**Kick-off: 12 mm tape feeder for pick-and-place machines**

Our customers run small and mid-size placement lines. They need an air-driven feeder that brings parts in 12 mm carrier tape to the nozzle and removes the cover film. The host bank gives one air pulse per pick and no electric power.

**Must fit**
- Tape to EIA-481, 12 mm, pockets up to 6.5 mm deep, film peeling at up to 1.3 N.
- Reels up to 382 mm across and 18.4 mm wide, 13 mm bore, 1.5 kg full.
- Bank: bores for a 5 mm front and a 6 mm rear pin, 85 mm apart; a front lip 13 mm thick that can be gripped from below; an air outlet 13 mm behind the rear pin and 1.5 mm to one side.
- Pick point: 57 mm above the bank face, 20.5 mm ahead of the front pin, in line with the pins.

**Targets**
- Feed of 4, 8 or 12 mm, changed with one ordinary hand tool.
- Full function on clean, dry air at 0.45 to 0.5 MPa; five picks a second.
- Pocket position repeats within 0.1 mm. Small parts must not jump out while the tape moves.
- At most 33 mm wide and 1.6 kg without reel.
- Sits firmly on the bank with a full reel. Reel and tape load without tools.
- Hand advance below 30 N.
- One million cycles between inspections; wearing parts changed with hand tools.
- Indoor use, 15 to 35 °C, with paper dust.

**Business**
3,000 a year. Factory cost aim: 160 euros.

We have machining centres, lathes, grinding, sheet-metal cutting and forming, welding, printing and an assembly room. Regular suppliers cover plastics, rubber, castings, forgings, extrusions, stampings, springs, gears, heat treatment, plating, motors, electronics and catalogue parts.

**Design reasoning**

**What the brief means in numbers**

- One sprocket tooth per 4 mm tape hole makes every feed one, two or three teeth.
- At 0.45 MPa a 12 mm bore gives 0.45 × 113 = 51 N. Everything the air moves must stay well below that.
- A 15 N reel hangs about 440 mm behind the rear foot. With the feeder's own 14 N about 150 mm behind it, the tipping moment is 8.7 N·m. Held 113 mm ahead of that foot, this needs about 77 N of clamping.

**Fitting everything into 33 mm**

1. *Cylinder behind the track.* Beside the track, a 16 mm block and a 12.5 mm track make 28.5 mm. Three 2 mm walls bring that to 34.5 mm, which is too wide. Placed behind the track, the cylinder shares its depth, and flat links carry the motion forward.

2. *One cast frame.* The body is die-cast A380. Milling it from solid would start with a 306 × 137 × 22 mm blank, about 2.5 kg of aluminium, mostly turned into chips. At 3,000 a year and 160 euros, casting wins. It parts at the underside of a 4 mm rear web and has 2° draft. Track, bank pads and bores are machined, because draft would spoil them.

3. *Flat links.* Most links and levers are 1.5 mm stainless 304, laser-cut, with reamed pivots. They need no tooling, which serves the cost aim.

**Moving the tape without tearing it**

4. *Air cocks, a spring feeds.* If the piston fed directly, about 50 N could reach the tape holes. Instead, air swings a lever outward while the feed pawl slips. The return spring then feeds. Its rate is about 0.375 N/mm: 7.9 N at rest and 14.7 N at full swing. At rest it leaves 7.9 × 22.8 / 19 = 9.5 N at the tape, before drag.

5. *Force check.* At full swing the spring asks 14.7 × 25 / 19 = 19 N at the rod. The film drive adds about 7 N. That leaves roughly half of the 51 N for friction.

6. *Sprocket and ratchet.* Both have 30 teeth and share one bronze hub. Two dowels align them. The sprocket is 0.8 mm spring steel; its teeth are 1.2 mm wide at the root, so they enter a 1.5 mm hole. The ratchet is case-hardened for wear.

7. *The pick position comes from the stop pawl.* The wheel is fed 1° too far, and the next idle stroke draws it back against the stop pawl. The piston's end position therefore does not locate the part.

8. *Stepped pitch setting.* An adjustable stop screw could be left between pitches. A plate with 30 notches on the shaft's 10 splines moves in 12° steps, one tooth each. It limits the swing to 17°, 29° or 41°, which includes 5° of overtravel. Backing one screw off 2.5 turns frees it.

**Keeping parts in and film out**

9. *Shutter tied to the swing lever.* It comes forward with the tape, over the incoming part, and covers the pick point at rest. For the pick it draws back to 2, 4.8 or 7.4 mm behind the pocket centre, about half a pitch or more each time.

10. *Film pulled by a spring.* A wheel geared to the sprocket would have to match film length exactly. Here the air stroke stretches a peel spring, which then turns a toothed wheel through a one-way clutch. At rest the pull is 3.07 × 17.8 / 19.2 = 2.8 N; over the stroke I estimate up to 4.3 N. A slot in the link lets the feed finish when the film is already taut. At the longest feed the arm turns 54°, enough for 18 mm of film.

11. *Film path.* Three flanged acetal idlers lead the film to the nip. A stripper and a deflector, each about 0.5 mm off the teeth, send it downward.

**Holding a long, tail-heavy feeder**

12. *Toggle clamp with its own spring.* A rigid hook would be loose or immovable with small changes in lip thickness. The closed gap is 11.5 mm against a 13 mm lip, so the 2 mm nose plate of tempered 42CrMo4 bends. I estimate 130 N at the roller, to be tested. An eccentric hook pin can raise the roller by up to 0.5 mm, but not lower it.

13. *Reel holder.* A 1.2 mm punched stainless plate with folded edges carries a 12.7 mm pin. A sprung arm drops into the pin's groove, beyond an 18.5 mm reel space.

**Making it at 3,000 a year**

- Die cast, then machined: body. Walls stay even, and a side core forms the pocket room.
- Laser-cut, some bent: links, levers, guide, shutter, chute. Bend radius equals thickness.
- Stamped: sprocket, ratchet, pawls, then reamed; the ratchet and the pawl tips are hardened.
- Turned: pins, pivots, shoulder screws, shaft, piston. Steps run in order for one chucking where possible; hex sockets are broached.
- Sawn from extrusion, then machined: cylinder block.
- Moulded: glass-filled nylon handle; acetal wheels and idlers, drafted and with even walls.
- Coiled: springs.
- Bought: clutches, barbs, hose, O-rings, dowels, screws, clips and washers.

**Order of assembly**

1. Press locating pins, spring posts and sprocket shaft into the body.
2. Build the sprocket, hub and ratchet, and slide them on.
3. Grease and close the cylinder, screw it in, and add the drive link.
4. Fit the lever linkage, pitch plate and stop pawl, then the hose.
5. Fit peel and pinch wheels, stripper, idlers and chute.
6. Add guide with shutter, then the lock lever.
7. Add hook, handle and clamp linkage.
8. Screw on the reel holder, hook up the last springs, cycle and set the end of the feed.

**Check against the brief**

- Tape: met; 12.5 mm track, 6.5 mm pocket depth below the tape's edge, which EIA-481 includes in its 6.5 mm.
- Film: to be tested; at least 2.8 N at the wheel against 1.3 N, before friction along the film's path.
- Reel: met; the nearest fold stands 208 mm from the pin against 382 / 2 = 191 mm, with 18.5 mm of room for 18.4 mm and a 12.7 mm pin for the 13 mm bore. Tape wound to more than about 275 mm must be led round the arm's post.
- Bank and pick point: met; the pins stand 85 mm apart, the inlet 13 mm behind and 1.5 mm aside, and the pick point 57 mm up and 20.5 mm ahead, in line.
- Feed of 4, 8 or 12 mm: met, with one hex key.
- One pulse per pick: met; air cocks, its release feeds, and nothing is electric.
- Air pressure: to be tested; about 26 N needed from 51 N, before seal drag.
- Five picks a second: to be tested. A 0.6 mm throttle slows the piston, and the same hole vents it.
- Repeat within 0.1 mm: to be tested. A hole has 1.5 − 1.2 = 0.3 mm of play on its tooth, so the drag needed to keep the tape against one flank must be worked out first.
- Parts staying in: to be tested; the shutter reaches only 2 mm ahead of the pocket centre.
- Width: met; 29.4 mm, including the thumb tab.
- Mass: met; about 1.4 kg against 1.6 kg.
- Firm seat: about 130 N against 77 N, to be tested. This is the eccentric's weakest setting: its journal stands straight above the pin's axis, and any turn raises the roller. An eccentric that could also lower the roller by 0.5 mm would leave 1 mm of bend instead of 1.5 mm, which gives only 130 × 1.0 / 1.5 = 87 N. The price is half the adjustment.
- Loading without tools: met; lock lever, guide, pinch lever and reel arm move by hand.
- Hand advance: about 26 × 15 / 24 = 16 N plus piston drag; to be tested.
- One million cycles: to be tested. The return spring's loops are highly stressed, at an estimated 1,100 MPa. That is about half the wire's strength, the handbook limit for this life; narrower loops, which bend less, must be drawn before release.
- Wearing parts: met. Stop pawl, springs and seals come off with hand tools, and the riveted feed pawl together with swing lever and feed link. Pressed pins would lock in the idlers and clutches. The idler pins, the peel axle and the pivots of the pinch and manual levers are therefore shoulder screws for a 2 mm hex key, secured with thread locker, and each clutch comes off with its wheel and arm. This costs tapped holes and dearer pins.
- Temperature and dust: to be tested.
- Cost: not costed. Casting, flat links and catalogue parts serve it, but a priced parts list must still be set against the 160 euros.

The main weakness is the return stroke. With only 9.5 N left at its end, a dry piston ring can stall the feed, so the ring has 10% squeeze and must be greased. Whether that grease still lets the feed go home after a million strokes on dry air is to be tested.

design.py (build123d, millimetres) builds the pieces and their assembly, and ends with product, the parts list, where each made piece names the folder of its shop programs. Its other words: bodies: what moves as one, the first standing still; joins: how the copies of a body hold; joints: a tree, each at 0 in the pose drawn; after: joints that move first; stops: copies that meet at the end of a range; loops: pins that close a linkage; couples: gears, screws, belts and cables; followers: pushed along until they touch; springs: their two ends; order: each copy with the way it comes from, and how far; show: about six seconds of the product at work; stands: false if it is held, hung or bolted down; mounted: what a wall, door or bench holds; set: formed after fitting; tube: a soft hose that may be pinched shut; part_of: the larger machine; in_place: wound, tied or threaded where it sits; limbs: a latch, tab or flap that bends as part of its piece; yearly: how many are made in a year; spec: the ratings, loads, sizes and flows of such a product; turn: leaves its place by turning. Part 1 of 2:

FILE: design.py
"""In the pieces x runs from the nose to the reel and y from the base up to the tape track; the assembly turns the nose to -y.
Levels are counted from the body's sprocket-side face, which lies LIFT over the floor."""
from math import acos, asin, atan2, degrees, radians, tan

from build123d import *


LIFT = 25
STRIP, PLATE = 1.5, 2                    # links and levers; clamp parts
PLAY, GRIP = 0.05, 0.03                  # off a running shaft; on a pressed one
DRAFT = 2
O = Vector(0, 0)


def polar(radius, angle, about=O):
    return about + Vector(radius, 0).rotate(Axis.Z, angle)


def heading(a, b):
    return degrees(atan2(b.Y - a.Y, b.X - a.X))


def swung(point, pivot, angle):
    return pivot + (point - pivot).rotate(Axis.Z, angle)


def follow(pivot, pin, driver, moved):
    """Where a lever's pin goes when the far end of its link moves from driver to moved."""
    arm, link, span = (pin - pivot).length, (pin - driver).length, (moved - pivot).length
    spread = degrees(acos((arm**2 + span**2 - link**2) / (2 * arm * span)))
    return min((polar(arm, heading(pivot, moved) + s, pivot) for s in (spread, -spread)), key=lambda p: (p - pin).length)


# Body
WEB, FLOOR, BACK = -4, -15.7, -19        # underside of the rear web; floor of the linkage pocket; film-side face
RAIL_TOP, NOSE_TOP, BAR_BACK, RIB_BACK, NOSE_BACK = -2.1, -6.3, -10, -16.8, -21.3
TROUGH = -7.5                            # under the return spring
SLIT_CENTRE, SLIT_SAW, SLIT_Z, SLIT_WIDTH = Vector(7, -13), 50, -12.7, 2.4   # for the clamp hook
KEEL, REAR, RAIL_Y, BAR_Y = -33, 304, 48.5, (45.7, 52.5)
BODY_PADS = ((34, 153, 0), (225, 280, KEEL))           # from x, to x, y: the base and the stripper's seat
LOCATORS, LOCATOR_Z = (47, 132), -11.5   # pins for the machine's feeder bank
PLATE_SCREWS = (Vector(298, 82), Vector(292, 38), Vector(298, -6))
STRIPPER_SCREWS, STRIPPER_Z = (244, 254), -13.5
NOSE_TAPS = ((6, -7.5), (14, -15))       # y and level: set screw of the hook pin, a hole that is left empty

# Tape track, for 12 mm tape to EIA-481: edges to 0.7 thick, 6.5 over the pockets
TRACK_Y, TRACK_WIDTH, LIP = 57, 12.5, 0.8
POCKET_Z, POCKET_WIDTH, POCKET_DEPTH = -11.5, 8.4, 6.5
HOLE_LINE, TRACK_END, TRACK_SAW = POCKET_Z + 5.5, 141, 32
TRACK_CUTS = ((12, TRACK_Y + LIP, BACK, WEB - BACK), (44, TRACK_Y + LIP, WEB, 3), (12, TRACK_Y, WEB - TRACK_WIDTH, TRACK_WIDTH),
              (44, TRACK_Y - POCKET_DEPTH, POCKET_Z - POCKET_WIDTH / 2, POCKET_WIDTH))   # from x, y, level, width: lips, ledges, pocket room

# Indexing head
SPROCKET = Vector(26.5, 38)
TEETH, SPROCKET_R, TOOTH_HEIGHT, SPROCKET_T = 30, 19, 1.2, 0.8
STEP = 360 / TEETH
RATCHET_ROOT, RATCHET_TIP, FEED_TOOTH = 14, 15.5, -19
STOP_TOOTH, DROP = FEED_TOOTH + 6 * STEP, 1   # the wheel is fed DROP past the stop pawl, and the idle stroke draws it back for the pick
SWING = 3 * STEP + 5                     # three teeth and overtravel: the 12 mm pitch
SHAFT_D, SHAFT_SEAT, HUB_D = 8, -11, 12
WHEEL_DOWELS, DOWEL_HOLE = (Vector(9, 0), Vector(-9, 0)), 1.98   # they lead the sprocket onto its seat, in line with the ratchet
PAWL_Z, LEVER_Z, LINK_Z = -4.8, -3.1, -1.4
PAWL_PIN, PAWL_TAIL = polar(19.5, -55, SPROCKET), polar(25.8, -58, SPROCKET)
PAWL_PIN_D, PAWL_SINK = 3.5, 4.9
SHUTTER_PEG, PITCH_PEG = polar(13.5, 105, SPROCKET), polar(11, -55, SPROCKET)
STOP_PIVOT, STOP_TAIL = Vector(51, 38), Vector(53, 30)
PITCH_T, STOP_PEG_D = 3, 5
PEG_TAILS, PEG_SINK = ((SHUTTER_PEG, 2), (PITCH_PEG, 3)), 0.5   # place and diameter; depth of the countersinks
SPLINES, SPLINE_LENGTH = TEETH // 3, 1.4   # on the shaft's end; the pitch plate has a notch for each step of the ratchet
PITCH_BORE, PITCH_SINK, SHAFT_SINK, PITCH_LIFT = 6.9, 8.96, 6.1, 1.75

# Air drive
LEVER = Vector(125, 45)
LEVER_PIN, PEEL_RIVET = polar(17, -68, LEVER), polar(25, -61, LEVER)
AXIS_Y, AXIS_Z = 31, -8
BLOCK_X, BLOCK_LENGTH, BLOCK_WIDTH, BLOCK_T, CAP_T = 189, 35, 28, 16, 5
BORE, BORE_DEPTH, PORT_X, PISTON_LENGTH, ROD_D, ROD_LENGTH = 12, 31, 28, 13, 4, 47
CYLINDER_PORT = ((5, 4.7), (0.6, 9), (4.2, 6.3))       # diameter, depth: M5, throttle that holds the piston to 0.4 m/s, tapping hole
TOMMY_D, TOMMY_Z = 1.5, 32                             # the rod is turned in the clevis to set the end of the feed
PISTON_X = BLOCK_X + BORE_DEPTH - PISTON_LENGTH
CLEVIS_PIN, CLEVIS_LENGTH, CLEVIS_HOLE = Vector(159.5, AXIS_Y), 13, 2.98
SEAL_ROOT = BORE - 2.7                                 # 10% squeeze on the piston's O-ring, which is fitted greased
CAP_SCREWS, VENT_X = (-9.5, 9.5), -4.5
BLOCK_SCREWS = (Vector(196, 49), Vector(217, 49))
INLET_X, AIR_PORT, AIR_ANGLE, HOSE_Z, HOSE_BEND = 145, Vector(168.5, -3.5), -25, -10, 22
INLET_BORES = ((6.5, 1.15), (2.5, 8))                  # diameter, depth: mouth of the O-ring's seat, inlet
DOVETAIL = 60                                          # the seat's undercut keeps the 7 mm ring in
DOVETAIL_D = INLET_BORES[0][0] + 2 * INLET_BORES[0][1] / tan(radians(DOVETAIL))
PORT_BORES = ((5, 4.8), (2, 25.5), (4.2, 6.4))         # diameter, depth: M5, passage, tapping hole
BARB_SEAT, GASKET_T = polar(-0.7, AIR_ANGLE, AIR_PORT), 0.5
HOSE_START = polar(3, AIR_ANGLE, BARB_SEAT)
SEAT_CUT = [polar(reach, AIR_ANGLE + 90, HOSE_START) for reach in (-17, 3.7)]   # ends of the flat for the barb, 6 wide

# Tape guide
GUIDE_PIVOT, GUIDE_T, GUIDE_Z, GUIDE_INSIDE, GUIDE_LIFT = Vector(88, 44), 0.8, -1.3, 18.4, 12
SHUTTER_T, SHUTTER_Z = 0.6, -0.3
SHUTTER_RIVETS = (Vector(42, 51.5), Vector(58, 51.5))
GUIDE_FRONT, TONGUE = 14.5, (SPROCKET.X - 2, 34)       # drawn back, the tongue is 2, 4.8 or 7.4 behind the pick at 4, 8 or 12 mm pitch
EAR_Y, EAR_Z, EAR_WIDTH = 62, -4.7, 3.4                # ears for the shutter's spring
LOCK_PIVOT, LOCK_ARM, LOCK_TURN, GUIDE_TAIL = Vector(108, 38), 30, 40, 50
CHUTE, CHUTE_T = Vector(12, 54), 0.5
CHUTE_SCREWS = (Vector(15, 46), Vector(18.5, 51.5))

# Film drive. Between the second and third idler the film is twisted flat, and crosses beside the tape on the rounded crests of the two ribs.
PEEL = Vector(267, -8)
MODULE, PEEL_TEETH, PINCH_TEETH, GEAR_WIDTH = 0.8, 48, 24, 10.8
CLUTCH_D, CLUTCH_LENGTH, CLUTCH_SEAT, RACE_D = 10, 15, 9.9, 6
WHEEL_HUB = (CLUTCH_LENGTH - GEAR_WIDTH) / 2                       # on each side of the teeth
PINCH = polar(MODULE * (PEEL_TEETH + PINCH_TEETH) / 2, 0, PEEL)
PEEL_PIN, PEEL_TAIL, LOST_MOTION = polar(22, 68, PEEL), polar(18, 185, PEEL), 18
PINCH_PIVOT, PINCH_SPRING_Y, ARM_Z = Vector(291, 19), 45, -8
DEFLECTOR_SCREWS = (Vector(311, -19), Vector(303, -23))
DEFLECTOR_T, STRIPPER_T = 0.8, 1
IDLERS = ((Vector(165, 66), -5.3), (Vector(179, 84), -5.3), (Vector(270, 34), -9))   # place and seat level: two in line with the tape, the third with the nip
IDLER_LENGTH, IDLER_RIM = 12.4, 0.8

# Clamp. The nose plate is its spring: a bank lip of 13 bends it until the roller presses with about 130 N
NOSE_PIVOT, HOOK_PIVOT, HOOK_PIN, TOGGLE_POST, ROLLER = Vector(21, 14), Vector(7, 6), Vector(20.5, 1.5), Vector(21.5, -10), Vector(37, -15.5)
NOSE_PIN, NOSE_TURN = polar(24, 107, NOSE_PIVOT), 36
ARM_PIVOT, ARM_PIN, SLOT_PIN, HANDLE_PIVOT = Vector(194, 95), Vector(180, 40), Vector(264, 90), Vector(286, 90)
HOOK_Z, CLAMP_ARM_Z, CLAMP_LINK_Z, NOSE_PLATE_Z = -12.5, -23.4, -21.2, -23.4
HANDLE_Z, HANDLE_T = -10.6, 8
HANDLE_STOP, HANDLE_STOP_D, HEEL_WIDTH = Vector(-18, -9.55), 7.5, 11   # one post stops the fork when shut and the heel when open
ECCENTRIC, HOOK_PIN_Z = 0.2, -19.5       # drawn at its weakest setting: turning the hook's pin raises the roller by up to 0.5
HOOK_AXIS = HOOK_PIVOT - (0, ECCENTRIC)

# Reel holder, for reels to EIA-481 with a 13 mm bore
REEL, REEL_PIN_D, REEL_PLATE_T, REEL_BOSS = Vector(590, -24), 12.7, 1.2, 2
REEL_POST, REEL_ARM_EDGE, REEL_ARM_Z, REEL_ARM_OPEN = Vector(350, 80), 12, -1.55, 46.6
REEL_ROOM, REEL_NECK = 18.5, 6           # the arm latches in a groove of the pin, beyond the widest reel
REEL_ARM_ANGLE = heading(REEL_POST, REEL) + degrees(acos((REEL_ARM_EDGE - REEL_NECK / 2) / (REEL - REEL_POST).length)) - 90
REEL_ARM_EYE = REEL_POST + Vector(-13, 9.75).rotate(Axis.Z, REEL_ARM_ANGLE)

# Springs: wire, outside, active coils, free length, fitted length
RETURN_SPRING = (0.7, 5, 82, 65, 86)
PAWL_SPRING = (0.4, 4, 80, 39, 55)
SHUTTER_SPRING = (0.3, 3, 40, 17, 22)
PEEL_SPRING = (0.5, 4.5, 60, 37.5, 56)
PINCH_SPRING = (0.7, 5.5, 9, 18, 13)
REEL_SPRING = (0.7, 5, 82, 65, 94)
LANCE, LANCE_EYE = polar(REEL_SPRING[4] - 1, 29, REEL_ARM_EYE), -7.3
CLAMP_EYE, SPARE_POST, POST_SEAT = Vector(150, 17), Vector(245, 38), -5   # the spare post gives a lighter film pull
RETURN_SEAT = -10.3                      # its post stands under the manual lever
RETURN_POST, PAWL_POST = polar(RETURN_SPRING[4] - 1, 4, PAWL_TAIL), polar(PAWL_SPRING[4] - 1, 2, STOP_TAIL)
PEEL_POST, CLAMP_POST = polar(PEEL_SPRING[4] - 1, 104, PEEL_TAIL), polar(RETURN_SPRING[4] - 1, 180, CLAMP_EYE)

# Ends of travel, worked out through the linkages
LEVER_PIN_OUT = follow(LEVER, LEVER_PIN, PAWL_PIN, swung(PAWL_PIN, SPROCKET, -SWING))
STROKE = CLEVIS_PIN.X - LEVER_PIN_OUT.X - ((CLEVIS_PIN - LEVER_PIN).length ** 2 - (AXIS_Y - LEVER_PIN_OUT.Y) ** 2) ** 0.5
ARM_PIN_OPEN = follow(ARM_PIVOT, ARM_PIN, NOSE_PIN, swung(NOSE_PIN, NOSE_PIVOT, -NOSE_TURN))
SLOT_PIN_OPEN = swung(SLOT_PIN, ARM_PIVOT, heading(ARM_PIVOT, ARM_PIN_OPEN) - heading(ARM_PIVOT, ARM_PIN))
HANDLE_OPEN = heading(HANDLE_PIVOT, SLOT_PIN_OPEN) - 180


def outline(*corners, about=O):
    """A polygon of (x, y), (x, y, radius) or (point, radius) corners, with its origin at about."""
    corners = [(c[0].X, c[0].Y, c[1]) if isinstance(c, tuple) and isinstance(c[0], Vector) else (*c, 0)[:3] for c in corners]
    corners = [(Vector(x, y) - about, radius) for x, y, radius in corners]
    with BuildSketch() as sketch:
        Polygon(*[point for point, _ in corners], align=None)
        for point, radius in corners:
            if radius:
                fillet(sketch.vertices().sort_by_distance(point)[0], radius)
    return sketch.sketch


def drill(diameter, *points, about=O):
    """Through holes along z."""
    with Locations(*[Vector(point) - about for point in points]):
        Hole(diameter / 2)


def sink(diameter, mouth, point):
    """A through hole along z, countersunk at z = 0."""
    with Locations(Plane(point, z_dir=(0, 0, -1))):
        CounterSinkHole(diameter / 2, mouth / 2, counter_sink_angle=90)


def bore(diameter, depth, start, way):
    """A blind hole from start along way."""
    with Locations(Plane(origin=start, z_dir=way)):
        Cylinder(diameter / 2, depth, align=(Align.CENTER, Align.CENTER, Align.MIN), mode=Mode.SUBTRACT)


def drafted(sketch, start, end, angle=DRAFT):
    """A cast or moulded feature that narrows from one level to another."""
    with BuildPart() as feature:
        extrude(Pos(0, 0, start) * sketch, end - start)
        draft(feature.faces().filter_by(Axis.Z, reverse=True), Plane.XY.offset(start), angle if end > start else -angle)
    return feature.part


def disc(diameter, place=O):
    return Pos(place) * Face(Wire.make_circle(diameter / 2))


def flange(plane, a, b, thickness, angle, shape):
    """Bends a flange, inside radius one thickness, off the edge a-b of the sheet that lies on plane to the right of a-b.

    shape is its length, or a sketch with x along a-b and y outward. Returns the flange's plane.
    """
    a, b = Vector(a), Vector(b)
    width = (b - a).length
    edge = Plane(plane.location * Pos(a) * Rot(0, 0, heading(a, b)))
    centre = 2 * thickness if angle > 0 else -thickness
    section = edge.location * Rot(90, 0, 0) * outline((0, 0), (width, 0), (width, thickness), (0, thickness))
    revolve(section, Axis(edge.from_local_coords((0, 0, centre)), edge.x_dir * angle), abs(angle))
    bent = Plane(edge.location * Pos(0, 0, centre) * Rot(angle, 0, 0) * Pos(0, 0, -centre))
    if isinstance(shape, (int, float)):
        shape = outline((0, 0), (width, 0), (width, shape), (0, shape))
    extrude(bent.location * shape, thickness)
    return bent


def turned(start, *steps, hole=0, ends=(0.3, 0.3)):
    """A round piece along z from start: (diameter, length) steps, (diameter, length, far diameter) cones, and a chamfer at each end."""
    corners, z = [(hole / 2, start)], start
    for diameter, length, *far in steps:
        corners += [corner for corner in ((diameter / 2, z), ((far or [diameter])[0] / 2, z + length)) if corner not in corners]
        z += length
    with BuildPart() as piece:
        with BuildSketch(Plane.XZ) as section:
            Polygon(*corners, (hole / 2, z), align=None)
            for corner, size in zip((corners[1], corners[-1]), ends):
                if size:
                    chamfer(section.vertices().sort_by_distance(corner)[0], size)
        revolve(axis=Axis.Z)
    return piece.part


def rivet(shoulder, sheet, d=4, head=(6.5, 0.8)):
    """A shoulder rivet as set: it seats on z = 0, and its tail is spun over under the sheet."""
    return turned(-sheet - 0.5, (d + 0.2, 0.5), (d - 1, sheet), (d - PLAY, shoulder), head, ends=(0, 0.3))


def peg(d, tail):
    """A shouldered peg as set: it seats on z = 0, and its tail is spun flush into a countersink under the strip."""
    return turned(-STRIP, (tail + 2 * PEG_SINK, PEG_SINK, tail), (tail, STRIP - PEG_SINK), (d, 2.5), ends=(0, 0.3))


def keyed(pin):
    """A turned shoulder screw with a broached socket for a 2 mm hex key, which reaches through the thin head into the shoulder."""
    with BuildPart() as piece:
        add(pin)
        top = piece.faces().sort_by(Axis.Z)[-1].center()
        bore(2.1, 2.2, top, (0, 0, -1))
        with BuildSketch(Plane.XY.offset(top.Z)):
            RegularPolygon(1, 6, major_radius=False)
        extrude(amount=-1.6, mode=Mode.SUBTRACT)
    return piece.part


def ear(height):
    """The flat of a tab with a spring's eye at this height."""
    with BuildSketch() as tab:
        add(outline((0, 0), (EAR_WIDTH, 0), (EAR_WIDTH, height + 1.5, 1), (0, height + 1.5, 1)))
        with Locations((EAR_WIDTH / 2, height)):
            Circle(0.5, mode=Mode.SUBTRACT)
    return tab.sketch


def coil(wire, outside, coils, free, fitted):
    return turned(0, (outside, fitted), hole=outside - 2 * wire, ends=(0, 0))


def gear(teeth, module=MODULE, flank=((-1.25, 0.31), (0, 0.25), (1, 0.11))):
    """Teeth that crimp the cover film, or a serration. flank: heights in modules and half widths in pitches."""
    pitch, step = module * teeth / 2, 360 / teeth
    tooth = [(r, -a) for r, a in flank] + list(flank[::-1])
    return outline(*[polar(pitch + r * module, (k + a) * step) for k in range(teeth) for r, a in tooth])


# ---- Frame

# Pips that stop the lock lever and the lifted guide
PIPS = (LOCK_PIVOT + (-4.5, 7), swung(LOCK_PIVOT + (14, -4.5), LOCK_PIVOT, LOCK_ARM - LOCK_TURN),
        swung(Vector(98.5, GUIDE_TAIL - 1.5), GUIDE_PIVOT, -GUIDE_LIFT))
NOSE_PAD = Vector(6.5, 36)               # keeps the loaded nose plate from tipping on its pivot
# Place, diameter at the root, root level, face level
BOSSES = ((SPROCKET, 12.5, FLOOR, SHAFT_SEAT), (STOP_PIVOT, 7.2, FLOOR, PAWL_Z - 0.1), (LEVER, 9, FLOOR, LEVER_Z - 0.1),
          (RETURN_POST, 7, FLOOR, RETURN_SEAT), (PAWL_POST, 7, FLOOR, NOSE_TOP), (LOCK_PIVOT, 9, FLOOR, -13), (CLAMP_POST, 8, FLOOR, -14),
          (NOSE_PIVOT, 6.8, BACK, NOSE_BACK), (HOOK_AXIS, 9.5, BACK, -21), (PEEL, 25, 0, 0.6), (ARM_PIVOT, 11, 0, 0.6), (IDLERS[2][0], 15, 0, 0.4),
          (PEEL, 8, WEB, ARM_Z + 2), (PINCH_PIVOT, 10, WEB, ARM_Z + STRIP + 0.1), (PEEL_POST, 7, WEB, POST_SEAT), (SPARE_POST, 7, WEB, POST_SEAT),
          (ARM_PIVOT, 9.5, WEB, CLAMP_ARM_Z + PLATE + 0.1), (NOSE_PAD, 5, BACK, NOSE_BACK),
          (HANDLE_PIVOT, 12, WEB, HANDLE_Z + HANDLE_T / 2 + 0.1), (HANDLE_PIVOT + HANDLE_STOP, HANDLE_STOP_D, WEB, -13),
          *[(place, 8, WEB, seat) for place, seat in IDLERS], *[(place, 3, BACK, BACK - STRIP) for place in PIPS])
CORED = (*[(polar(5, angle, PEEL), 2.5, 0.6, -0.4) for angle in (20, 200)], (polar(7, 110, PEEL), 3, 0.6, -0.4), (IDLERS[2][0], 7, 0.4, -2),   # dimples in the web's bosses
         (Vector(6, 15), 6, BACK, -9), (HOOK_AXIS, 3.6, -21, -9), (Vector(144, 5.5), 5, BACK, -13), (Vector(151, 4.3), 5, BACK, -13),
         (Vector(161.5, -7), 4.5, BACK, -13), (Vector(163, 0.7), 7.5, BACK, -14.4), (ARM_PIVOT, 3.5, CLAMP_ARM_Z + PLATE + 0.1, -11.5), (ARM_PIVOT, 3.5, 0.6, WEB), (LEVER, 3.4, BACK, -11))   # thick places
BODY_REAMED = {3: (RETURN_POST, PAWL_POST, PEEL_POST, SPARE_POST, CLAMP_POST),
               4: (LOCK_PIVOT, HOOK_AXIS, NOSE_PIVOT, ARM_PIVOT), 6: (SPROCKET, HANDLE_PIVOT)}
BODY_TAPPED = {2: CHUTE_SCREWS, 3: (GUIDE_PIVOT, PEEL, *[place for place, _ in IDLERS], *PLATE_SCREWS, *BLOCK_SCREWS), 4: (LEVER, PINCH_PIVOT)}


def body_pockets():
    """What the cover die sinks below the parting plane: the linkage pocket, and the steps over the nose and the air passage."""
    with BuildPart() as pockets:
        add(drafted(outline((5.3, 39, 8), (5.3, 17, 9), (38, 17, 2), (40, 7, 2), (54, 7, 2), (63, 13.5, 3), (111, 14.7, 3), (122, 7, 3), (139, 7, 2), (141, 10.5, 2), (148, 10.5, 3),
                            (160, 4.5, 5), (171, 7, 3), (195, -4.3, 2), (190, -16, 2), (206, -20, 2), (213, -13.5, 2), (231, -27, 2), (231, 2, 2), (214, 19, 2), (152, 19, 2),
                            (152, 45.7, 2), (147, 45.7, 2), (147, 64, 2), (112, 64, 2), (112, RAIL_Y, 2), (48, RAIL_Y, 2), (48, 64, 2), (13, 64, 2), (13, 53.8, 3), (7.9, 47.2, 4)), WEB, FLOOR))
        add(drafted(outline((-4, 12.5), (13.5, 12.5, 5), (13.5, -4), (58, -4), (58, 20), (20, 40), (-4, 40)), WEB, NOSE_TOP))
        add(drafted(outline((17, 11.2, 1), (44, 11.2, 1), (44, 20, 1), (17, 20, 1)), WEB, TROUGH))
        add(drafted(outline((125, 4.8, 1), (160, 4.8, 1), (173, 6.2, 1), (173, 13, 1), (125, 13, 1)), WEB, HOSE_Z + 3))
        add(drafted(outline((161.4, -10, 1), (175, -10, 1), (175, 0, 0.5), (171, 2, 1), (161.4, 0, 1)), WEB, HOSE_Z + 3.7))
    return pockets.part


def track_core(stock=0.8):
    """The side core that casts the pocket room in the rail, with stock for the saw"""
    floor, half = TRACK_Y - POCKET_DEPTH + stock, POCKET_WIDTH / 2 - stock
    with BuildPart() as core:
        extrude(Pos(46, floor, POCKET_Z) * Plane.YZ.location * outline((0, -half), (80, -half - 3), (80, half + 3), (0, half)), 68)
    return core.part


def body_casting(stock=0.8):
    """Parted at the underside of the web."""
    lip, keel = TRACK_Y + LIP + stock, KEEL - stock
    base = ((65, 11.5, 3), (110, 11.5, 3), (122, -stock, 2), (136.5, -stock, 1), (138.5, 1.3, 1), (140.5, -stock, 1), (150, -stock, 1), (152, 0.6, 1), (156.5, 0.1, 1.5),
            (157.5, -15, 1.5), (polar(12, AIR_ANGLE - 90, AIR_PORT), 1.5))
    with BuildPart() as casting:
        add(drafted(outline((0, 0, 4), (12.5, 0, 4), (13.5, 10, 4), (34, 10, 2), (36, -stock, 1.5), (40.5, -stock, 1), (42, 1, 1), (43.5, -stock, 1), (55, -stock, 2), *base,
                            (polar(7, AIR_ANGLE + 90, AIR_PORT), 1), (192, -7, 5), (211, -17, 5), (234, keel, 4), (259, keel, 1.5), (259, -29.5, 1.5), (251, -27, 3), (235, -27, 2), (235, 6, 2), (230, 16, 2), (230, BAR_Y[1], 1.5),
                            (226, BAR_Y[1], 1.5), (226, 7.5, 2), (196, 7.5, 3), (180, 17, 3), (150, 17, 3), (150, BAR_Y[0], 1), (155, BAR_Y[0], 1.5), (155, BAR_Y[1], 1.5),
                            (146, BAR_Y[1], 3), (140, lip, 2), (19, lip, 3), (15.5, 55.5, 1), (10.5, 47.5, 1), (7.3, 49.2, 1), (2.5, 45.4, 3), (2.5, 34, 3), (0, 29, 3)), WEB, BACK))
        add([body_pockets(), track_core(stock)], mode=Mode.SUBTRACT)
        horn = outline((2.6, 41, 1), (5.6, 41, 1), (7.5, 47.5, 4), (12.5, 54, 3), (12.5, 61, 5), (-2.5, 63, 1), (-2.5, 59.5, 1), (5, 56.5, 2), (2.6, 48, 3))
        rail = outline((48, RAIL_Y, 2), (112, RAIL_Y, 2), (112, lip), (48, lip))
        base_wall = outline((62.5, 8.5), *base, (polar(8, AIR_ANGLE - 90, AIR_PORT), 1), (161, -10.5, 1), (161, 0.5, 1.5), (polar(7, AIR_ANGLE + 90, AIR_PORT), 0),
                            (192, -7, 1), (193, -3.5, 1), (173, 5.7, 3), (160, 4.3, 5), (124, 4, 3), (111, 14.7, 3), (63, 13.5, 3), (60, 11.3))
        web = outline((159, BAR_Y[0], 2), (226, BAR_Y[0], 1), (226, 18.5, 1), (283, 18.5, 4), (283, 5.5, 4), (231, 5.5, 1), (231, -27, 2), (213, -13.5, 1), (211, -17, 1),
                      (234, keel, 4), (269, keel, 4), (288, -17, 4), (REAR, -12, 3), (REAR, 96, 3), (204, 100, 10), (186, 104, 7), (163, 73, 3),
                      (174, 62, 4), (174, BAR_Y[1], 3), (159, BAR_Y[1], 2))
        idler_lug = outline((159.5, 60.5, 5), (176, 60.5, 1), (176, 76, 1), (159.5, 72, 5))
        bar = outline((150, BAR_Y[0], 1), (229, BAR_Y[0], 1), (229, BAR_Y[1], 1), (150, BAR_Y[1], 1))
        lower_rib = outline((227, 49, 1.7), (REAR - 4, 49, 3), (REAR - 4, 28, 1.7), (REAR, 28, 1.7), (REAR, BAR_Y[1], 4), (227, BAR_Y[1], 1.7))
        upper_rib = outline((206, 64, 1.7), (300, 64, 9), (300, 77, 1.7), (296.5, 77, 1.7), (296.5, 67.5, 5.5), (206, 67.5, 1.7))
        for sketch, level in ((horn, -1), (rail, RAIL_TOP), (base_wall, 0), (web, 0), (idler_lug, -1.3), (bar, BAR_BACK)):
            add(drafted(sketch, WEB, level))
        add(Pos(GUIDE_PIVOT) * drafted(outline((-4, -4, 3.9), (4, -4, 3.9), (4, 6.5), (-4, 6.5)), FLOOR, RAIL_TOP))   # runs into the rail
        for rib in (drafted(lower_rib, WEB, RIB_BACK), drafted(upper_rib, WEB, RIB_BACK)):
            add(rib.fillet(1, rib.edges().group_by(Axis.Z)[0]))
        add(drafted(outline((188, 47, 1), (220, 47, 1), (220, 52, 1), (188, 52, 1)), 0, -1.5), mode=Mode.SUBTRACT)
        add([drafted(disc(diameter, place), root, face) for place, diameter, root, face in BOSSES])
        add([drafted(disc(diameter, place), mouth, floor, 3) for place, diameter, mouth, floor in CORED], mode=Mode.SUBTRACT)
    return casting.part


def make_body():
    with BuildPart() as body:
        add(body_casting())
        for first, last, y in BODY_PADS:
            extrude(outline((first, y), (last, y), (last, y - 5), (first, y - 5)), 30, both=True, mode=Mode.SUBTRACT)
        for first, y, level, width in TRACK_CUTS:
            last, top = TRACK_END + TRACK_SAW / 2, y + TRACK_SAW
            extrude(Pos(0, 0, level) * outline((first, y), (last, y, TRACK_SAW / 2), (last, top), (first, top)), width, mode=Mode.SUBTRACT)
        with BuildSketch():
            SlotCenterPoint((SEAT_CUT[0] + SEAT_CUT[1]) / 2, SEAT_CUT[1], 6)
        extrude(amount=30, both=True, mode=Mode.SUBTRACT)
        bore(SLIT_SAW, SLIT_WIDTH, (SLIT_CENTRE.X, SLIT_CENTRE.Y, SLIT_Z), (0, 0, 1))
        for diameter, places in (*BODY_REAMED.items(), *BODY_TAPPED.items()):
            drill(diameter, *places)
        bore(6, 10, HOOK_AXIS + (0, 0, HOOK_Z), (0, 0, -1))
        bore(3, 8, (STOP_PIVOT.X, STOP_PIVOT.Y, PAWL_Z - 0.1), (0, 0, -1))
        for x in LOCATORS:
            bore(4, 9, (x, 0, LOCATOR_Z), (0, 1, 0))
        for x in STRIPPER_SCREWS:
            bore(3, 8, (x, KEEL, STRIPPER_Z), (0, 1, 0))
        for y, z in NOSE_TAPS:
            bore(3, 6.5, (0, y, z), (1, 0, 0))
        bore(6, 1.5, (REAR, PINCH_SPRING_Y, ARM_Z + STRIP / 2), (-1, 0, 0))   # seat of the pinch spring
        for diameter, depth in INLET_BORES:
            bore(diameter, depth, (INLET_X, 0, HOSE_Z), (0, 1, 0))
        with Locations(Plane((INLET_X, 0, HOSE_Z), z_dir=(0, 1, 0))):
            mouth, depth = INLET_BORES[0]
            Cone(mouth / 2, DOVETAIL_D / 2, depth, align=(Align.CENTER, Align.CENTER, Align.MIN), mode=Mode.SUBTRACT)
        for diameter, depth in PORT_BORES:
            bore(diameter, depth, BARB_SEAT + (0, 0, HOSE_Z), polar(-1, AIR_ANGLE))
    return body.part


def make_front_locator():
    return turned(-7, (4 + GRIP, 7), (5, 9), ends=(0.3, 1.2))


def make_rear_locator():
    return turned(-7, (4 + GRIP, 7), (6, 9), ends=(0.3, 0.6))


def make_lever_pivot():
    return keyed(turned(-6, (4, 5), (3.1, 1), (6 - PLAY, STRIP + 0.2), (11.5, 1.5)))


def make_clamp_pivot():
    return turned(-7, (4 + GRIP, 7), (6 - PLAY, PLATE + 0.2), (11.5, 1.5))


def make_nose_pivot():
    return turned(NOSE_BACK - TROUGH, (4 + GRIP, TROUGH - NOSE_BACK), (6 - PLAY, PLATE + 0.2), (11.5, 1.5))


def plain_shoulder_screw():
    return turned(-5.5, (3, 4.5), (2.3, 1), (4 - PLAY, 1.7), (7.5, 1.8))


def make_shoulder_screw():
    with BuildPart() as screw:
        add(plain_shoulder_screw())
        with Locations((0, 0, 3.5)):
            Box(8, 1, 1.8, mode=Mode.SUBTRACT)
    return screw.part


def make_spring_post():
    return turned(-4.5, (3 + GRIP, 4.5), (4, 1.5), (2, 1.5), (4, 0.8), ends=(0.3, 0.2))


def make_long_rivet():
    """Set in the feed link, which keeps it square; its head lies flush in the pawl, clear of the sprocket"""
    journal = PAWL_PIN_D - PLAY
    return turned(-STRIP - 0.6, (5, 0.6), (PAWL_PIN_D - 1, STRIP), (journal, LINK_Z - PAWL_Z - 0.7), (journal, 0.6, journal + 1.2), (journal + 1.2, 0.1), ends=(0, 0))


def make_short_rivet():
    return rivet(STRIP + 0.3, STRIP)


# ---- Indexing head

def plain_sprocket_shaft():
    return turned(BACK - SHAFT_SEAT, (6 + GRIP, SHAFT_SEAT - BACK), (SHAFT_D - PLAY, LINK_Z + SPLINE_LENGTH - SHAFT_SEAT), ends=(0.3, 0))


def shaft_splines():
    tooth = ((3.2, -0.34, 0.55), (4, -0.085, 0), (4, 0.085, 0), (3.2, 0.34, 0.55))
    return outline(*[(swung(Vector(x, y), O, 360 * k / SPLINES), root) for k in range(SPLINES) for x, y, root in tooth])


def make_sprocket_shaft():
    with BuildPart() as shaft:
        add(plain_sprocket_shaft())
        end = shaft.faces().sort_by(Axis.Z)[-1].center()
        with BuildSketch(Plane.XY.offset(end.Z)):
            Circle(SHAFT_D)
            add(shaft_splines(), mode=Mode.SUBTRACT)
        extrude(amount=-SPLINE_LENGTH, mode=Mode.SUBTRACT)
        with Locations(end):
            CounterSinkHole(2, SHAFT_SINK / 2, 8, 90)
    return shaft.part


def make_hub():
    sprocket_face = HOLE_LINE + SPROCKET_T / 2
    return turned(0, (HUB_D - PLAY, sprocket_face - SHAFT_SEAT - 1.55), (HUB_D - PLAY, 0.5, HUB_D + GRIP), (HUB_D + GRIP, 1),
                  (15, PAWL_Z - sprocket_face), (HUB_D + GRIP, STRIP + 0.1), hole=SHAFT_D, ends=(0.3, 0.1))


def make_sprocket():
    """Teeth for the 1.5 mm holes at 4 mm pitch of EIA-481 tape, whose pockets lie midway between two holes."""
    tooth = ((0, -1.8), (0.5, -1.6), (TOOTH_HEIGHT, -0.8), (TOOTH_HEIGHT, 0.8), (0.5, 1.6), (0, 1.8))
    with BuildPart() as sprocket:
        extrude(outline(*[polar(SPROCKET_R + r, 90 + DROP + (k + 0.5) * STEP + a) for k in range(TEETH) for r, a in tooth]), SPROCKET_T)
        drill(HUB_D, O)
        drill(DOWEL_HOLE, *WHEEL_DOWELS)
    return sprocket.part


def make_ratchet():
    tooth = ((RATCHET_ROOT, 0), (RATCHET_TIP, 0), (RATCHET_TIP, 1.5), (RATCHET_ROOT, STEP - 1.5))
    with BuildPart() as ratchet:
        extrude(outline(*[polar(r, FEED_TOOTH + k * STEP + a) for k in range(TEETH) for r, a in tooth]), STRIP)
        drill(HUB_D, O)
        drill(DOWEL_HOLE, *WHEEL_DOWELS)
    return ratchet.part


def on_wheel(radius, angle, corner=0):
    return polar(radius, angle, SPROCKET), corner


def make_feed_pawl():
    """The return spring pulls on its tail: that drives the feed and keeps the tip in the teeth."""
    tip = FEED_TOOTH - 0.1
    with BuildPart() as pawl:
        extrude(outline(on_wheel(RATCHET_ROOT + 0.05, tip), on_wheel(17, tip, 1), on_wheel(21, -30, 4), on_wheel(23, -47, 2), on_wheel(28.5, -52, 2), on_wheel(28.5, -64, 2),
                        on_wheel(16.2, -69, 3), on_wheel(16.2, -50), on_wheel(16.2, tip - 11), about=PAWL_PIN), STRIP)
        sink(PAWL_PIN_D, PAWL_SINK, O)
        drill(2, PAWL_TAIL, about=PAWL_PIN)
    return pawl.part


def make_stop_pawl():
    tip = STOP_TOOTH - DROP
    with BuildPart() as pawl:
        extrude(outline(on_wheel(RATCHET_ROOT + 0.05, tip), on_wheel(17.5, tip, 1), (45, 48.5, 6), (55.5, 41, 5), (56, 27, 2.5), (50, 27, 2.5), (46.5, 37, 4), (44, 43, 4),
                        on_wheel(16.2, tip - 11), about=STOP_PIVOT), STRIP)
        drill(4, O)
        drill(2, STOP_TAIL, about=STOP_PIVOT)
    return pawl.part


def make_swing_lever():
    with BuildPart() as lever:
        extrude(outline(on_wheel(17.5, 117, 3), on_wheel(10, 170, 6), on_wheel(10, 235, 6), on_wheel(23, -63, 2.5), on_wheel(23, -47, 2.5), on_wheel(11, 0, 6),
                        on_wheel(9, 60, 4), on_wheel(17.5, 93, 3), about=SPROCKET), STRIP)
        drill(SHAFT_D, O)
        drill(PAWL_PIN_D, PAWL_PIN, about=SPROCKET)
        for place, tail in PEG_TAILS:
            sink(tail, tail + 2 * PEG_SINK, place - SPROCKET)
    return lever.part


def make_peg():
    return peg(3, PEG_TAILS[0][1])


def make_stop_peg():
    return peg(STOP_PEG_D, PEG_TAILS[1][1])


def plain_pitch_plate():
    edge = [(Vector(reach, -STOP_PEG_D / 2).rotate(Axis.Z, heading(SPROCKET, PITCH_PEG) - SWING), 1) for reach in (13.5, 6.5)]
    with BuildPart() as plate:
        extrude(outline(*edge, (7, -4.5, 4), (5.5, 6.5, 5), (-12, 4.5, 2), (-12, -11.5, 6)), PITCH_T)
        with Locations((0, 0, PITCH_T)):
            CounterSinkHole(PITCH_BORE / 2, PITCH_SINK / 2, counter_sink_angle=90)
    return plate.part


def pitch_socket():
    return gear(TEETH, 0.25, ((-1.05, 0.38), (1.2, 0.11)))


def make_pitch_plate():
    """Its straight edge stops the swing lever's peg. With its screw slackened it lifts off the splines: each notch further on takes 4 mm off the pitch."""
    with BuildPart() as plate:
        add(plain_pitch_plate())
        extrude(pitch_socket(), PITCH_T, mode=Mode.SUBTRACT)
    return plate.part


def make_return_spring():
    return coil(*RETURN_SPRING)


def make_pawl_spring():
    return coil(*PAWL_SPRING)


# ---- Air drive

def make_cylinder_block():
    origin = Vector(BLOCK_X, AXIS_Y)
    with BuildPart() as block:
        Box(BLOCK_LENGTH, BLOCK_WIDTH, BLOCK_T, align=(Align.MIN, Align.CENTER, Align.CENTER))
        with Locations((0, BLOCK_WIDTH / 2, BAR_BACK - AXIS_Z)):   # mounting flange
            Box(BLOCK_LENGTH, 7.5, 3, align=(Align.MIN, Align.MIN, Align.MAX))
        drill(3.4, *BLOCK_SCREWS, about=origin)
        bore(BORE, BORE_DEPTH - 1, O, (1, 0, 0))
        bore(BORE - 0.2, BORE_DEPTH, O, (1, 0, 0))
        with Locations(Plane.YZ):   # lead-in for the seal
            Cone(BORE / 2 + 0.35, BORE / 2 - 0.35, 1.2, align=(Align.CENTER, Align.CENTER, Align.MIN), mode=Mode.SUBTRACT)
        for y in CAP_SCREWS:
            bore(3, 7, (0, y, 0), (1, 0, 0))
        for diameter, depth in CYLINDER_PORT:
            bore(diameter, depth, (PORT_X, -BLOCK_WIDTH / 2, HOSE_Z - AXIS_Z), (0, 1, 0))
    return block.part


def make_cylinder_cap():
    with BuildPart() as cap:
        Box(BLOCK_T - 1, BLOCK_WIDTH, CAP_T, align=(Align.CENTER, Align.CENTER, Align.MIN))
        drill(6, O)
        drill(3.4, *[(0, y) for y in CAP_SCREWS])
        drill(1, (VENT_X, 0))   # vent
    return cap.part


def make_rod_bush():
    return turned(-CAP_T, (6 + GRIP, CAP_T), (7.5, 1), hole=ROD_D + 0.1)


def make_piston():
    """Screwed onto the rod with thread locker"""
    with BuildPart() as piston:
        add(turned(0, (BORE - 0.1, 3), (SEAL_ROOT, 2), (BORE - 0.1, 2), (6, PISTON_LENGTH - 7)))
        bore(ROD_D, 7, O, (0, 0, 1))
    return piston.part


def plain_piston_rod():
    return turned(0, (ROD_D, ROD_LENGTH), ends=(0.5, 0.5))


def make_piston_rod():
    with BuildPart() as rod:
        add(plain_piston_rod())
        bore(TOMMY_D, 2 * ROD_D, (-ROD_D, 0, TOMMY_Z), (1, 0, 0))
    return rod.part


def make_clevis():
    with BuildPart() as clevis:
        extrude(outline((-3.5, -3.5), (CLEVIS_LENGTH, -3.5), (CLEVIS_LENGTH, 3.5), (-3.5, 3.5)), 4, both=True)
        Box(9, 8, STRIP + 0.5, mode=Mode.SUBTRACT)
        drill(CLEVIS_HOLE, O)
        bore(ROD_D, CLEVIS_LENGTH - 5, (CLEVIS_LENGTH, 0, 0), (-1, 0, 0))
    return clevis.part


def make_drive_link():
    """Joggled from the pawls' level down to the cylinder's axis."""
    length, first, angle = (CLEVIS_PIN - LEVER_PIN).length, 11, 30
    slope = polar(1, angle)
    drop = PAWL_Z + STRIP / 2 - AXIS_Z
    ramp = (drop - 3 * STRIP * (1 - slope.X)) / slope.Y
    rest = length - first - 3 * STRIP * slope.Y - ramp * slope.X + 3.5
    with BuildPart() as link:
        extrude(outline((-3.5, -3.5, 3.4), (first, -3.5), (first, 3.5), (-3.5, 3.5, 3.4)), STRIP)
        sloping = flange(Plane.XY, (first, 3.5), (first, -3.5), STRIP, -angle, ramp)
        flange(sloping, (0, ramp), (7, ramp), STRIP, angle, outline((0, 0), (7, 0), (7, rest, 3.4), (0, rest, 3.4)))
        drill(4, O)
        drill(3.2, (length, 0))
    return link.part


def make_manual_lever():
    with BuildPart() as lever:
        extrude(outline((-7.5, -2, 6), (2, -19, 6), (11, -28, 4), (18, -22, 4), (8, -7, 6), (8, 3, 3), (17, 10, 3), (24, 20, 2), (19, 24), (11, 14), (7, 12.5, 2), (-8, 13, 1), (-5, 7, 3)), STRIP)
        flange(Plane.XY, (11, 14), (19, 24), STRIP, 90, 4.5)   # thumb tab
        drill(6, O)
        drill(4, LEVER_PIN, about=LEVER)
        drill(3, PEEL_RIVET, about=LEVER)
    return lever.part


def make_feed_link():
    length = (LEVER_PIN - PAWL_PIN).length
    with BuildPart() as link:
        with BuildSketch():
            SlotCenterPoint((length / 2, 0), (length, 0), 7)
        extrude(amount=STRIP)
        drill(PAWL_PIN_D - 1, O)
        drill(4, (length, 0))
    return link.part


# ---- Tape guide

def make_tape_guide():
    front, back, top, span = GUIDE_FRONT, 84, TRACK_Y + LIP - GUIDE_T, GUIDE_INSIDE - 2 * GUIDE_T
    edge = GUIDE_Z - GUIDE_T
    with BuildSketch() as roof:
        Rectangle(back - front, span, align=Align.MIN)
        with Locations((SPROCKET.X - front, edge - POCKET_Z - 1)):   # pick window
            RectangleRounded(9, POCKET_WIDTH + 2, 0.5, mode=Mode.SUBTRACT)
        with Locations((SPROCKET.X - front, edge - HOLE_LINE)):      # room for the teeth
            SlotOverall(18, 2.2, mode=Mode.SUBTRACT)
        with Locations((50 - front, edge - POCKET_Z)):               # the film folds back through this slot
            RectangleRounded(2.5, 10, 0.5, mode=Mode.SUBTRACT)
    film_cheek = ((front, top, 0), (back, top, 0), (back, 55.5, 0.5), (109, 55.5, 1), (109, GUIDE_TAIL, 0.5), (94, GUIDE_TAIL, 1), (94, 37, 5), (66, 37, 5), (52, 47, 5), (23, 47, 3), (23, 55.8, 0.5), (front, 55.8, 0))
    with BuildPart() as guide:
        extrude(outline((front, top), (front, 48, 1), (19.5, 46, 1), (19.5, 54, 1.5), (36, 54, 1.5), (36, 46, 1), (54, 45, 3), (63, 35.5, 5), (92, 36.5, 10), (112, 43, 2),
                        (114, 56, 2), (back, 56), (back, top), about=GUIDE_PIVOT), GUIDE_T)
        over = flange(Plane.XY, Vector(front, top) - GUIDE_PIVOT, Vector(back, top) - GUIDE_PIVOT, GUIDE_T, -90, roof.sketch)
        flange(over, (0, span), (back - front, span), GUIDE_T, -90, outline(*[(x - front, top - y, r) for x, y, r in film_cheek]))
        flange(over, (0, edge - EAR_Z - EAR_WIDTH / 2), (0, edge - EAR_Z + EAR_WIDTH / 2), GUIDE_T, 90, ear(EAR_Y - top - 3 * GUIDE_T))
        drill(4, O)
        drill(2, *SHUTTER_RIVETS, about=GUIDE_PIVOT)
    return guide.part


def make_shutter():
    """Covers the part while the tape moves; the swing lever's peg draws it back for the pick.

    While the guide is lifted its spring holds it forward, where the flared fork finds the peg again.
    """
    front, back, top, x = 15, 66, TRACK_Y + LIP + GUIDE_T + 0.4 - SHUTTER_T, SHUTTER_PEG.X
    first, last, eye = TONGUE[0] - front, TONGUE[1] - front, SHUTTER_Z - SHUTTER_T - EAR_Z
    with BuildPart() as shutter:
        with BuildSketch():
            add(outline((front, top), (front, 47, 1), (x - 3.6, 47, 0.5), (x - 1.6, 49.8, 1), (x - 1.6, 54, 1.5), (x + 1.6, 54, 1.5), (x + 1.6, 49.8, 1), (x + 2.9, 47, 0.5),
                        (back, 47, 2), (back, top), about=SHUTTER_PEG))
            with Locations(*[place - SHUTTER_PEG - (4.75, 0) for place in SHUTTER_RIVETS]):
                SlotCenterToCenter(10.5, 3.1, mode=Mode.SUBTRACT)
        extrude(amount=SHUTTER_T)
        over = flange(Plane.XY, Vector(front, top) - SHUTTER_PEG, Vector(back, top) - SHUTTER_PEG, SHUTTER_T, -90,
                      outline((0, 0), (back - front, 0), (back - front, 4, 1), (last + 6, 4, 1), (last + 6, 1.3, 0.5), (last, 1.3, 0.3),
                              (last, 16.5, 1), (first, 16.5, 1), (first, 4, 1), (0, 4, 1)))
        flange(over, (last, eye + EAR_WIDTH / 2), (last, eye - EAR_WIDTH / 2), SHUTTER_T, 90, ear(EAR_Y - top - 3 * SHUTTER_T))
    return shutter.part


def make_shutter_spring():
    return coil(*SHUTTER_SPRING)


def make_shutter_rivet():
    return rivet(SHUTTER_T + 0.3, GUIDE_T, d=3, head=(6, 0.8))


def make_chute():
    """Leads the empty carrier down over the nose; its lip begins below the deepest pockets."""
    a, b = (polar(reach, 218, CHUTE) for reach in (29, 8))
    with BuildPart() as chute:
        extrude(outline(a, b, (CHUTE + (1, 0), 1), (21.5, 54, 1), (21.5, 43, 3), (6, 42.5, 2), about=CHUTE), CHUTE_T)
        flange(Plane.XY, a - CHUTE, b - CHUTE, CHUTE_T, 90, 11.3)
        drill(2.2, *CHUTE_SCREWS, about=CHUTE)
    return chute.part


def make_lock_lever():
    """Its spring finger, drawn 0.4 into the guide's tail, presses the guide down; the horn under it takes any overload"""
    elbow, tail = polar(27, LOCK_ARM), GUIDE_TAIL - LOCK_PIVOT.Y
    with BuildPart() as lever:
        with BuildSketch():
            Circle(6.5)
            for start, tip in ((O, elbow), (elbow, Vector(20, 27))):
                SlotCenterPoint((start + tip) / 2, tip, 6)
            add(outline((-3, 0), (3, 0), (3, 9, 1), (-3, 9, 1)))
            add(outline((-3.5, 9.9, 0.4), (3, 9.9, 3), (21, 17.7), (21, 19.2), (2.7, 11.3, 1.6), (-0.5, tail + 0.6, 2), (-3.5, 11, 0.4)))
        extrude(amount=STRIP)
        drill(6, O)
    return lever.part


# ---- Film drive

def make_peel_link():
    """The slot lets the feed go home while taut film holds the peel arm back."""
    x, y = PEEL_PIN.X, PEEL_PIN.Y
    with BuildPart() as link:
        with BuildSketch():
            add(outline((PEEL_RIVET + (-3.7, 3.7), 3.6), (PEEL_RIVET + (-3.7, -3.7), 3.6), (144, 19.4, 2), (148, 9, 5), (222, 8.5, 8), (232, y - 3.8, 8), (x + 4.5, y - 3.8, 3.7),
                        (x + 4.5, y + 3.8, 3.7), (232, y + 3.8, 8), (222, 15, 8), (153.5, 15.5, 2), (149, 26.8, 5), about=PEEL_RIVET))
            with Locations(PEEL_PIN - PEEL_RIVET - (LOST_MOTION / 2, 0)):
                SlotCenterToCenter(LOST_MOTION, 4.2, mode=Mode.SUBTRACT)
        extrude(amount=STRIP)
        drill(4, O)
    return link.part


def make_peel_arm():
    with BuildPart() as arm:
        with BuildSketch():
            Circle(7)
            for tip in (PEEL_PIN - PEEL, PEEL_TAIL - PEEL):
                SlotCenterPoint(tip / 2, tip, 6)
        extrude(amount=STRIP)
        drill(5, O)
        drill(2.5, PEEL_PIN, about=PEEL)
        drill(2, PEEL_TAIL, about=PEEL)
    return arm.part


def make_peel_pin():
    return turned(-STRIP - 0.5, (3.6, 0.5), (2.5, STRIP), (5.5, LINK_Z - 0.1 - ARM_Z - STRIP), (3 - PLAY, STRIP + 0.2), (2.3, 0.7), (3 - PLAY, 0.7), ends=(0, 0.1))


def make_peel_bush():
    return turned(0, (4.1, STRIP + 0.1), hole=3, ends=(0.1, 0.1))


def make_clutch_sleeve():
    """Inner race of a one-way clutch, rolled into its lever"""
    return turned(-STRIP - 0.4, (6.4, 0.4), (5 + GRIP, STRIP), (RACE_D, CLUTCH_LENGTH + 0.2), (9, 0.8), hole=4, ends=(0, 0.3))


def make_peel_axle():
    return keyed(turned(-6.5, (3, 5.9), (2.3, 0.6), (4 - PLAY, CLUTCH_LENGTH + 3.1), (7, 0.8)))


def make_peel_wheel():
    with BuildPart() as wheel:
        add(drafted(disc(42), 0, -WHEEL_HUB, angle=0.6))
        add(drafted(gear(PEEL_TEETH), 0, GEAR_WIDTH, angle=0.55))
        add(drafted(disc(33.2), GEAR_WIDTH, 0, 1), mode=Mode.SUBTRACT)
        add(drafted(disc(14.6), 0, GEAR_WIDTH + WHEEL_HUB, angle=1))
        drill(CLUTCH_SEAT, O)
        drill(2, *[polar(11, 45 * k) for k in range(8)])
    return wheel.part


def make_pinch_wheel():
    """Fitted the other way up from the peel wheel, so that the drafts of their teeth match."""
    with BuildPart() as wheel:
        add(drafted(gear(PINCH_TEETH), 0, GEAR_WIDTH - 0.4, angle=0.55))
        add(drafted(disc(14), 0, -WHEEL_HUB))
        add(drafted(disc(14), GEAR_WIDTH - 0.4, GEAR_WIDTH + WHEEL_HUB))
        drill(CLUTCH_SEAT, O)
    return wheel.part


def make_pinch_lever():
    seat, y = REAR - 1.5 + PINCH_SPRING[4], PINCH_SPRING_Y
    with BuildPart() as lever:
        extrude(outline((284.5, 25.5, 6), (284.5, 10, 4), (289, 0, 4), (289, -15, 4), (300, -29, 3), (316, -21, 3), (314, 8, 5), (323, 20, 6), (323, y + 6, 4), (seat, y + 6, 1),
                        (seat, y + 1.7), (seat - 4, y + 1.7, 1), (seat - 4, y - 1.7, 1), (seat, y - 1.7), (seat, 25.5, 4), about=PINCH_PIVOT), STRIP)
        drill(6, O)
        drill(5, PINCH, about=PINCH_PIVOT)
        drill(2.4, *DEFLECTOR_SCREWS, about=PINCH_PIVOT)
    return lever.part


def make_deflector():
    origin = DEFLECTOR_SCREWS[0]
    with BuildPart() as deflector:
        extrude(outline((297, -22), (297, -30), (316, -20.5, 3), (312.5, -14, 3), about=origin), DEFLECTOR_T)
        flange(Plane.XY, Vector(297, -30) - origin, Vector(297, -22) - origin, DEFLECTOR_T, -90, outline((0, 0), (8, 0), (11.1, 0.8), (11.1, 11, 0.5), (-9, 11, 2), (-9, 3, 1), (0, 1)))
        drill(2.4, *DEFLECTOR_SCREWS, about=origin)
    return deflector.part


def make_stripper():
    """Keeps spent film from winding onto the peel wheel: its lip stands 0.5 off the teeth."""
    with BuildPart() as stripper:
        extrude(outline((-5, -7, 5), (38, -9), (38, 1), (20, 1, 1), (17, 6, 3), (-5, 5, 5)), STRIPPER_T)
        flange(Plane.XY, (38, 1), (38, -9), STRIPPER_T, -90, outline((0, 0), (10, 0), (10, 7, 0.5), (8, 7, 0.5), (8, 11.2, 0.5), (0, 11.2, 0.5)))
        drill(3.4, O, (STRIPPER_SCREWS[1] - STRIPPER_SCREWS[0], 0))
    return stripper.part


def make_idler():
    """The 9.3 mm film runs between its two flanges."""
    rim, barrel = (11, IDLER_RIM), IDLER_LENGTH - 2 * IDLER_RIM - 0.4
    with BuildPart() as idler:
        add(turned(0, rim, (11, 0.2, 8.2), (8.2, barrel), (8.2, 0.2, 11), rim, ends=(0, 0)))
        add(drafted(disc(4.35), IDLER_LENGTH, 0, angle=0.55), mode=Mode.SUBTRACT)
    return idler.part


def make_idler_pin():
    return keyed(turned(-4, (3, 3.4), (2.3, 0.6), (4 - PLAY, IDLER_LENGTH + 0.3), (6, 1)))


def make_peel_spring():
    return coil(*PEEL_SPRING)


def make_pinch_spring():
    return coil(*PINCH_SPRING)

# ---- Clamp

def make_handle():
    half, tip = HANDLE_T / 2, Vector(198, 120) - HANDLE_PIVOT
    shape = outline((195, 123.5, 1), (201.5, 117, 1), (208, 123, 6), (222, 132, 6), (231, 131, 5), (240, 137, 7), (250, 135, 5), (259, 140, 7), (269, 137, 5), (285, 139, 7),
                    (284, 112, 14), (272, 97, 8), (250, 96, 5.9), (250, 84, 5.9), (277, 84, 5), (294, 79, 9), (299, 108, 20), (300, 131, 12), (311, 140, 3), (311, 150, 4),
                    (280, 152, 150), (222, 145, 60), about=HANDLE_PIVOT)
    panel = outline((202.3, 126.2, 0.6), (204.8, 123.6, 0.6), (221.5, 134.7, 8), (230.5, 133.7, 3), (239.5, 139.7, 9), (249.5, 137.7, 3), (258.5, 142.7, 9), (269, 139.7, 3), (288, 142, 9),
                    (287, 111, 14), (273, 94.5, 4), (269.5, 94.3, 1), (269.5, 86.7, 1), (278, 86.7, 4), (291.5, 82.7, 6), (296.3, 109, 10), (297.3, 133, 14),
                    (308, 141.6, 1), (308, 147.4, 1), (280, 149.3, 140), (223, 142.3, 55), about=HANDLE_PIVOT)
    near, far = (SLOT_PIN - HANDLE_PIVOT).length - 1, (SLOT_PIN_OPEN - HANDLE_PIVOT).length + 0.7
    heel_angle = heading(O, HANDLE_STOP) + degrees(asin(((HEEL_WIDTH + HANDLE_STOP_D) / 2 - 0.2) / HANDLE_STOP.length)) - HANDLE_OPEN
    heel = Rot(0, 0, heel_angle) * outline((5, -HEEL_WIDTH / 2), (20.5, -HEEL_WIDTH / 2, 1.5), (20.5, HEEL_WIDTH / 2, 4), (5, HEEL_WIDTH / 2))
    with BuildPart() as handle:
        for side in (half, -half):
            add(drafted(shape, 0, side))
            add(drafted(panel, side, side * 0.35), mode=Mode.SUBTRACT)
        fillet([edge for face in handle.faces().filter_by(Plane.XY) if abs(face.center().Z) > half - 0.1 for edge in face.outer_wire().edges()], 0.8)
        add([drafted(disc(13, tip), 0, level) for level in (half + 5, -half)] + [drafted(disc(12.5), 0, level) for level in (half, -half)])
        add([drafted(heel, 0, level) for level in (2.2, -2.2)])
        add(drafted(disc(8.2, tip), -half, half + 2.5), mode=Mode.SUBTRACT)
        with BuildSketch():
            SlotCenterPoint((-(near + far) / 2, 0), (-far, 0), 4.2)
        extrude(amount=half, both=True, mode=Mode.SUBTRACT)
        drill(7.2, O)
    return handle.part


def make_handle_pivot():
    return turned(-6, (6 + GRIP, 6), (7 - PLAY, HANDLE_T + 0.3), (11.5, 1.5))


def make_clamp_arm():
    with BuildPart() as arm:
        extrude(outline((ARM_PIN + (-5.5, -3.5), 4), (ARM_PIN + (4, -5.5), 4), (198, 87, 5), (SLOT_PIN + (4.5, -4.5), 4), (SLOT_PIN + (4.5, 4.5), 4), (244, 99.5, 30), (189, 101.5, 6), about=ARM_PIVOT), PLATE)
        drill(6, O)
        drill(4, ARM_PIN, about=ARM_PIVOT)
        drill(3, SLOT_PIN, about=ARM_PIVOT)
        for k in range(4):
            drill(5 + k, (15 + 11 * k, -1.5 - k / 3))
    return arm.part


def make_slot_pin():
    return turned(-PLATE - 0.5, (4.2, 0.5), (3, PLATE), (7, HANDLE_Z - HANDLE_T / 2 - 0.3 - CLAMP_ARM_Z - PLATE), (4, 7), ends=(0, 0.3))
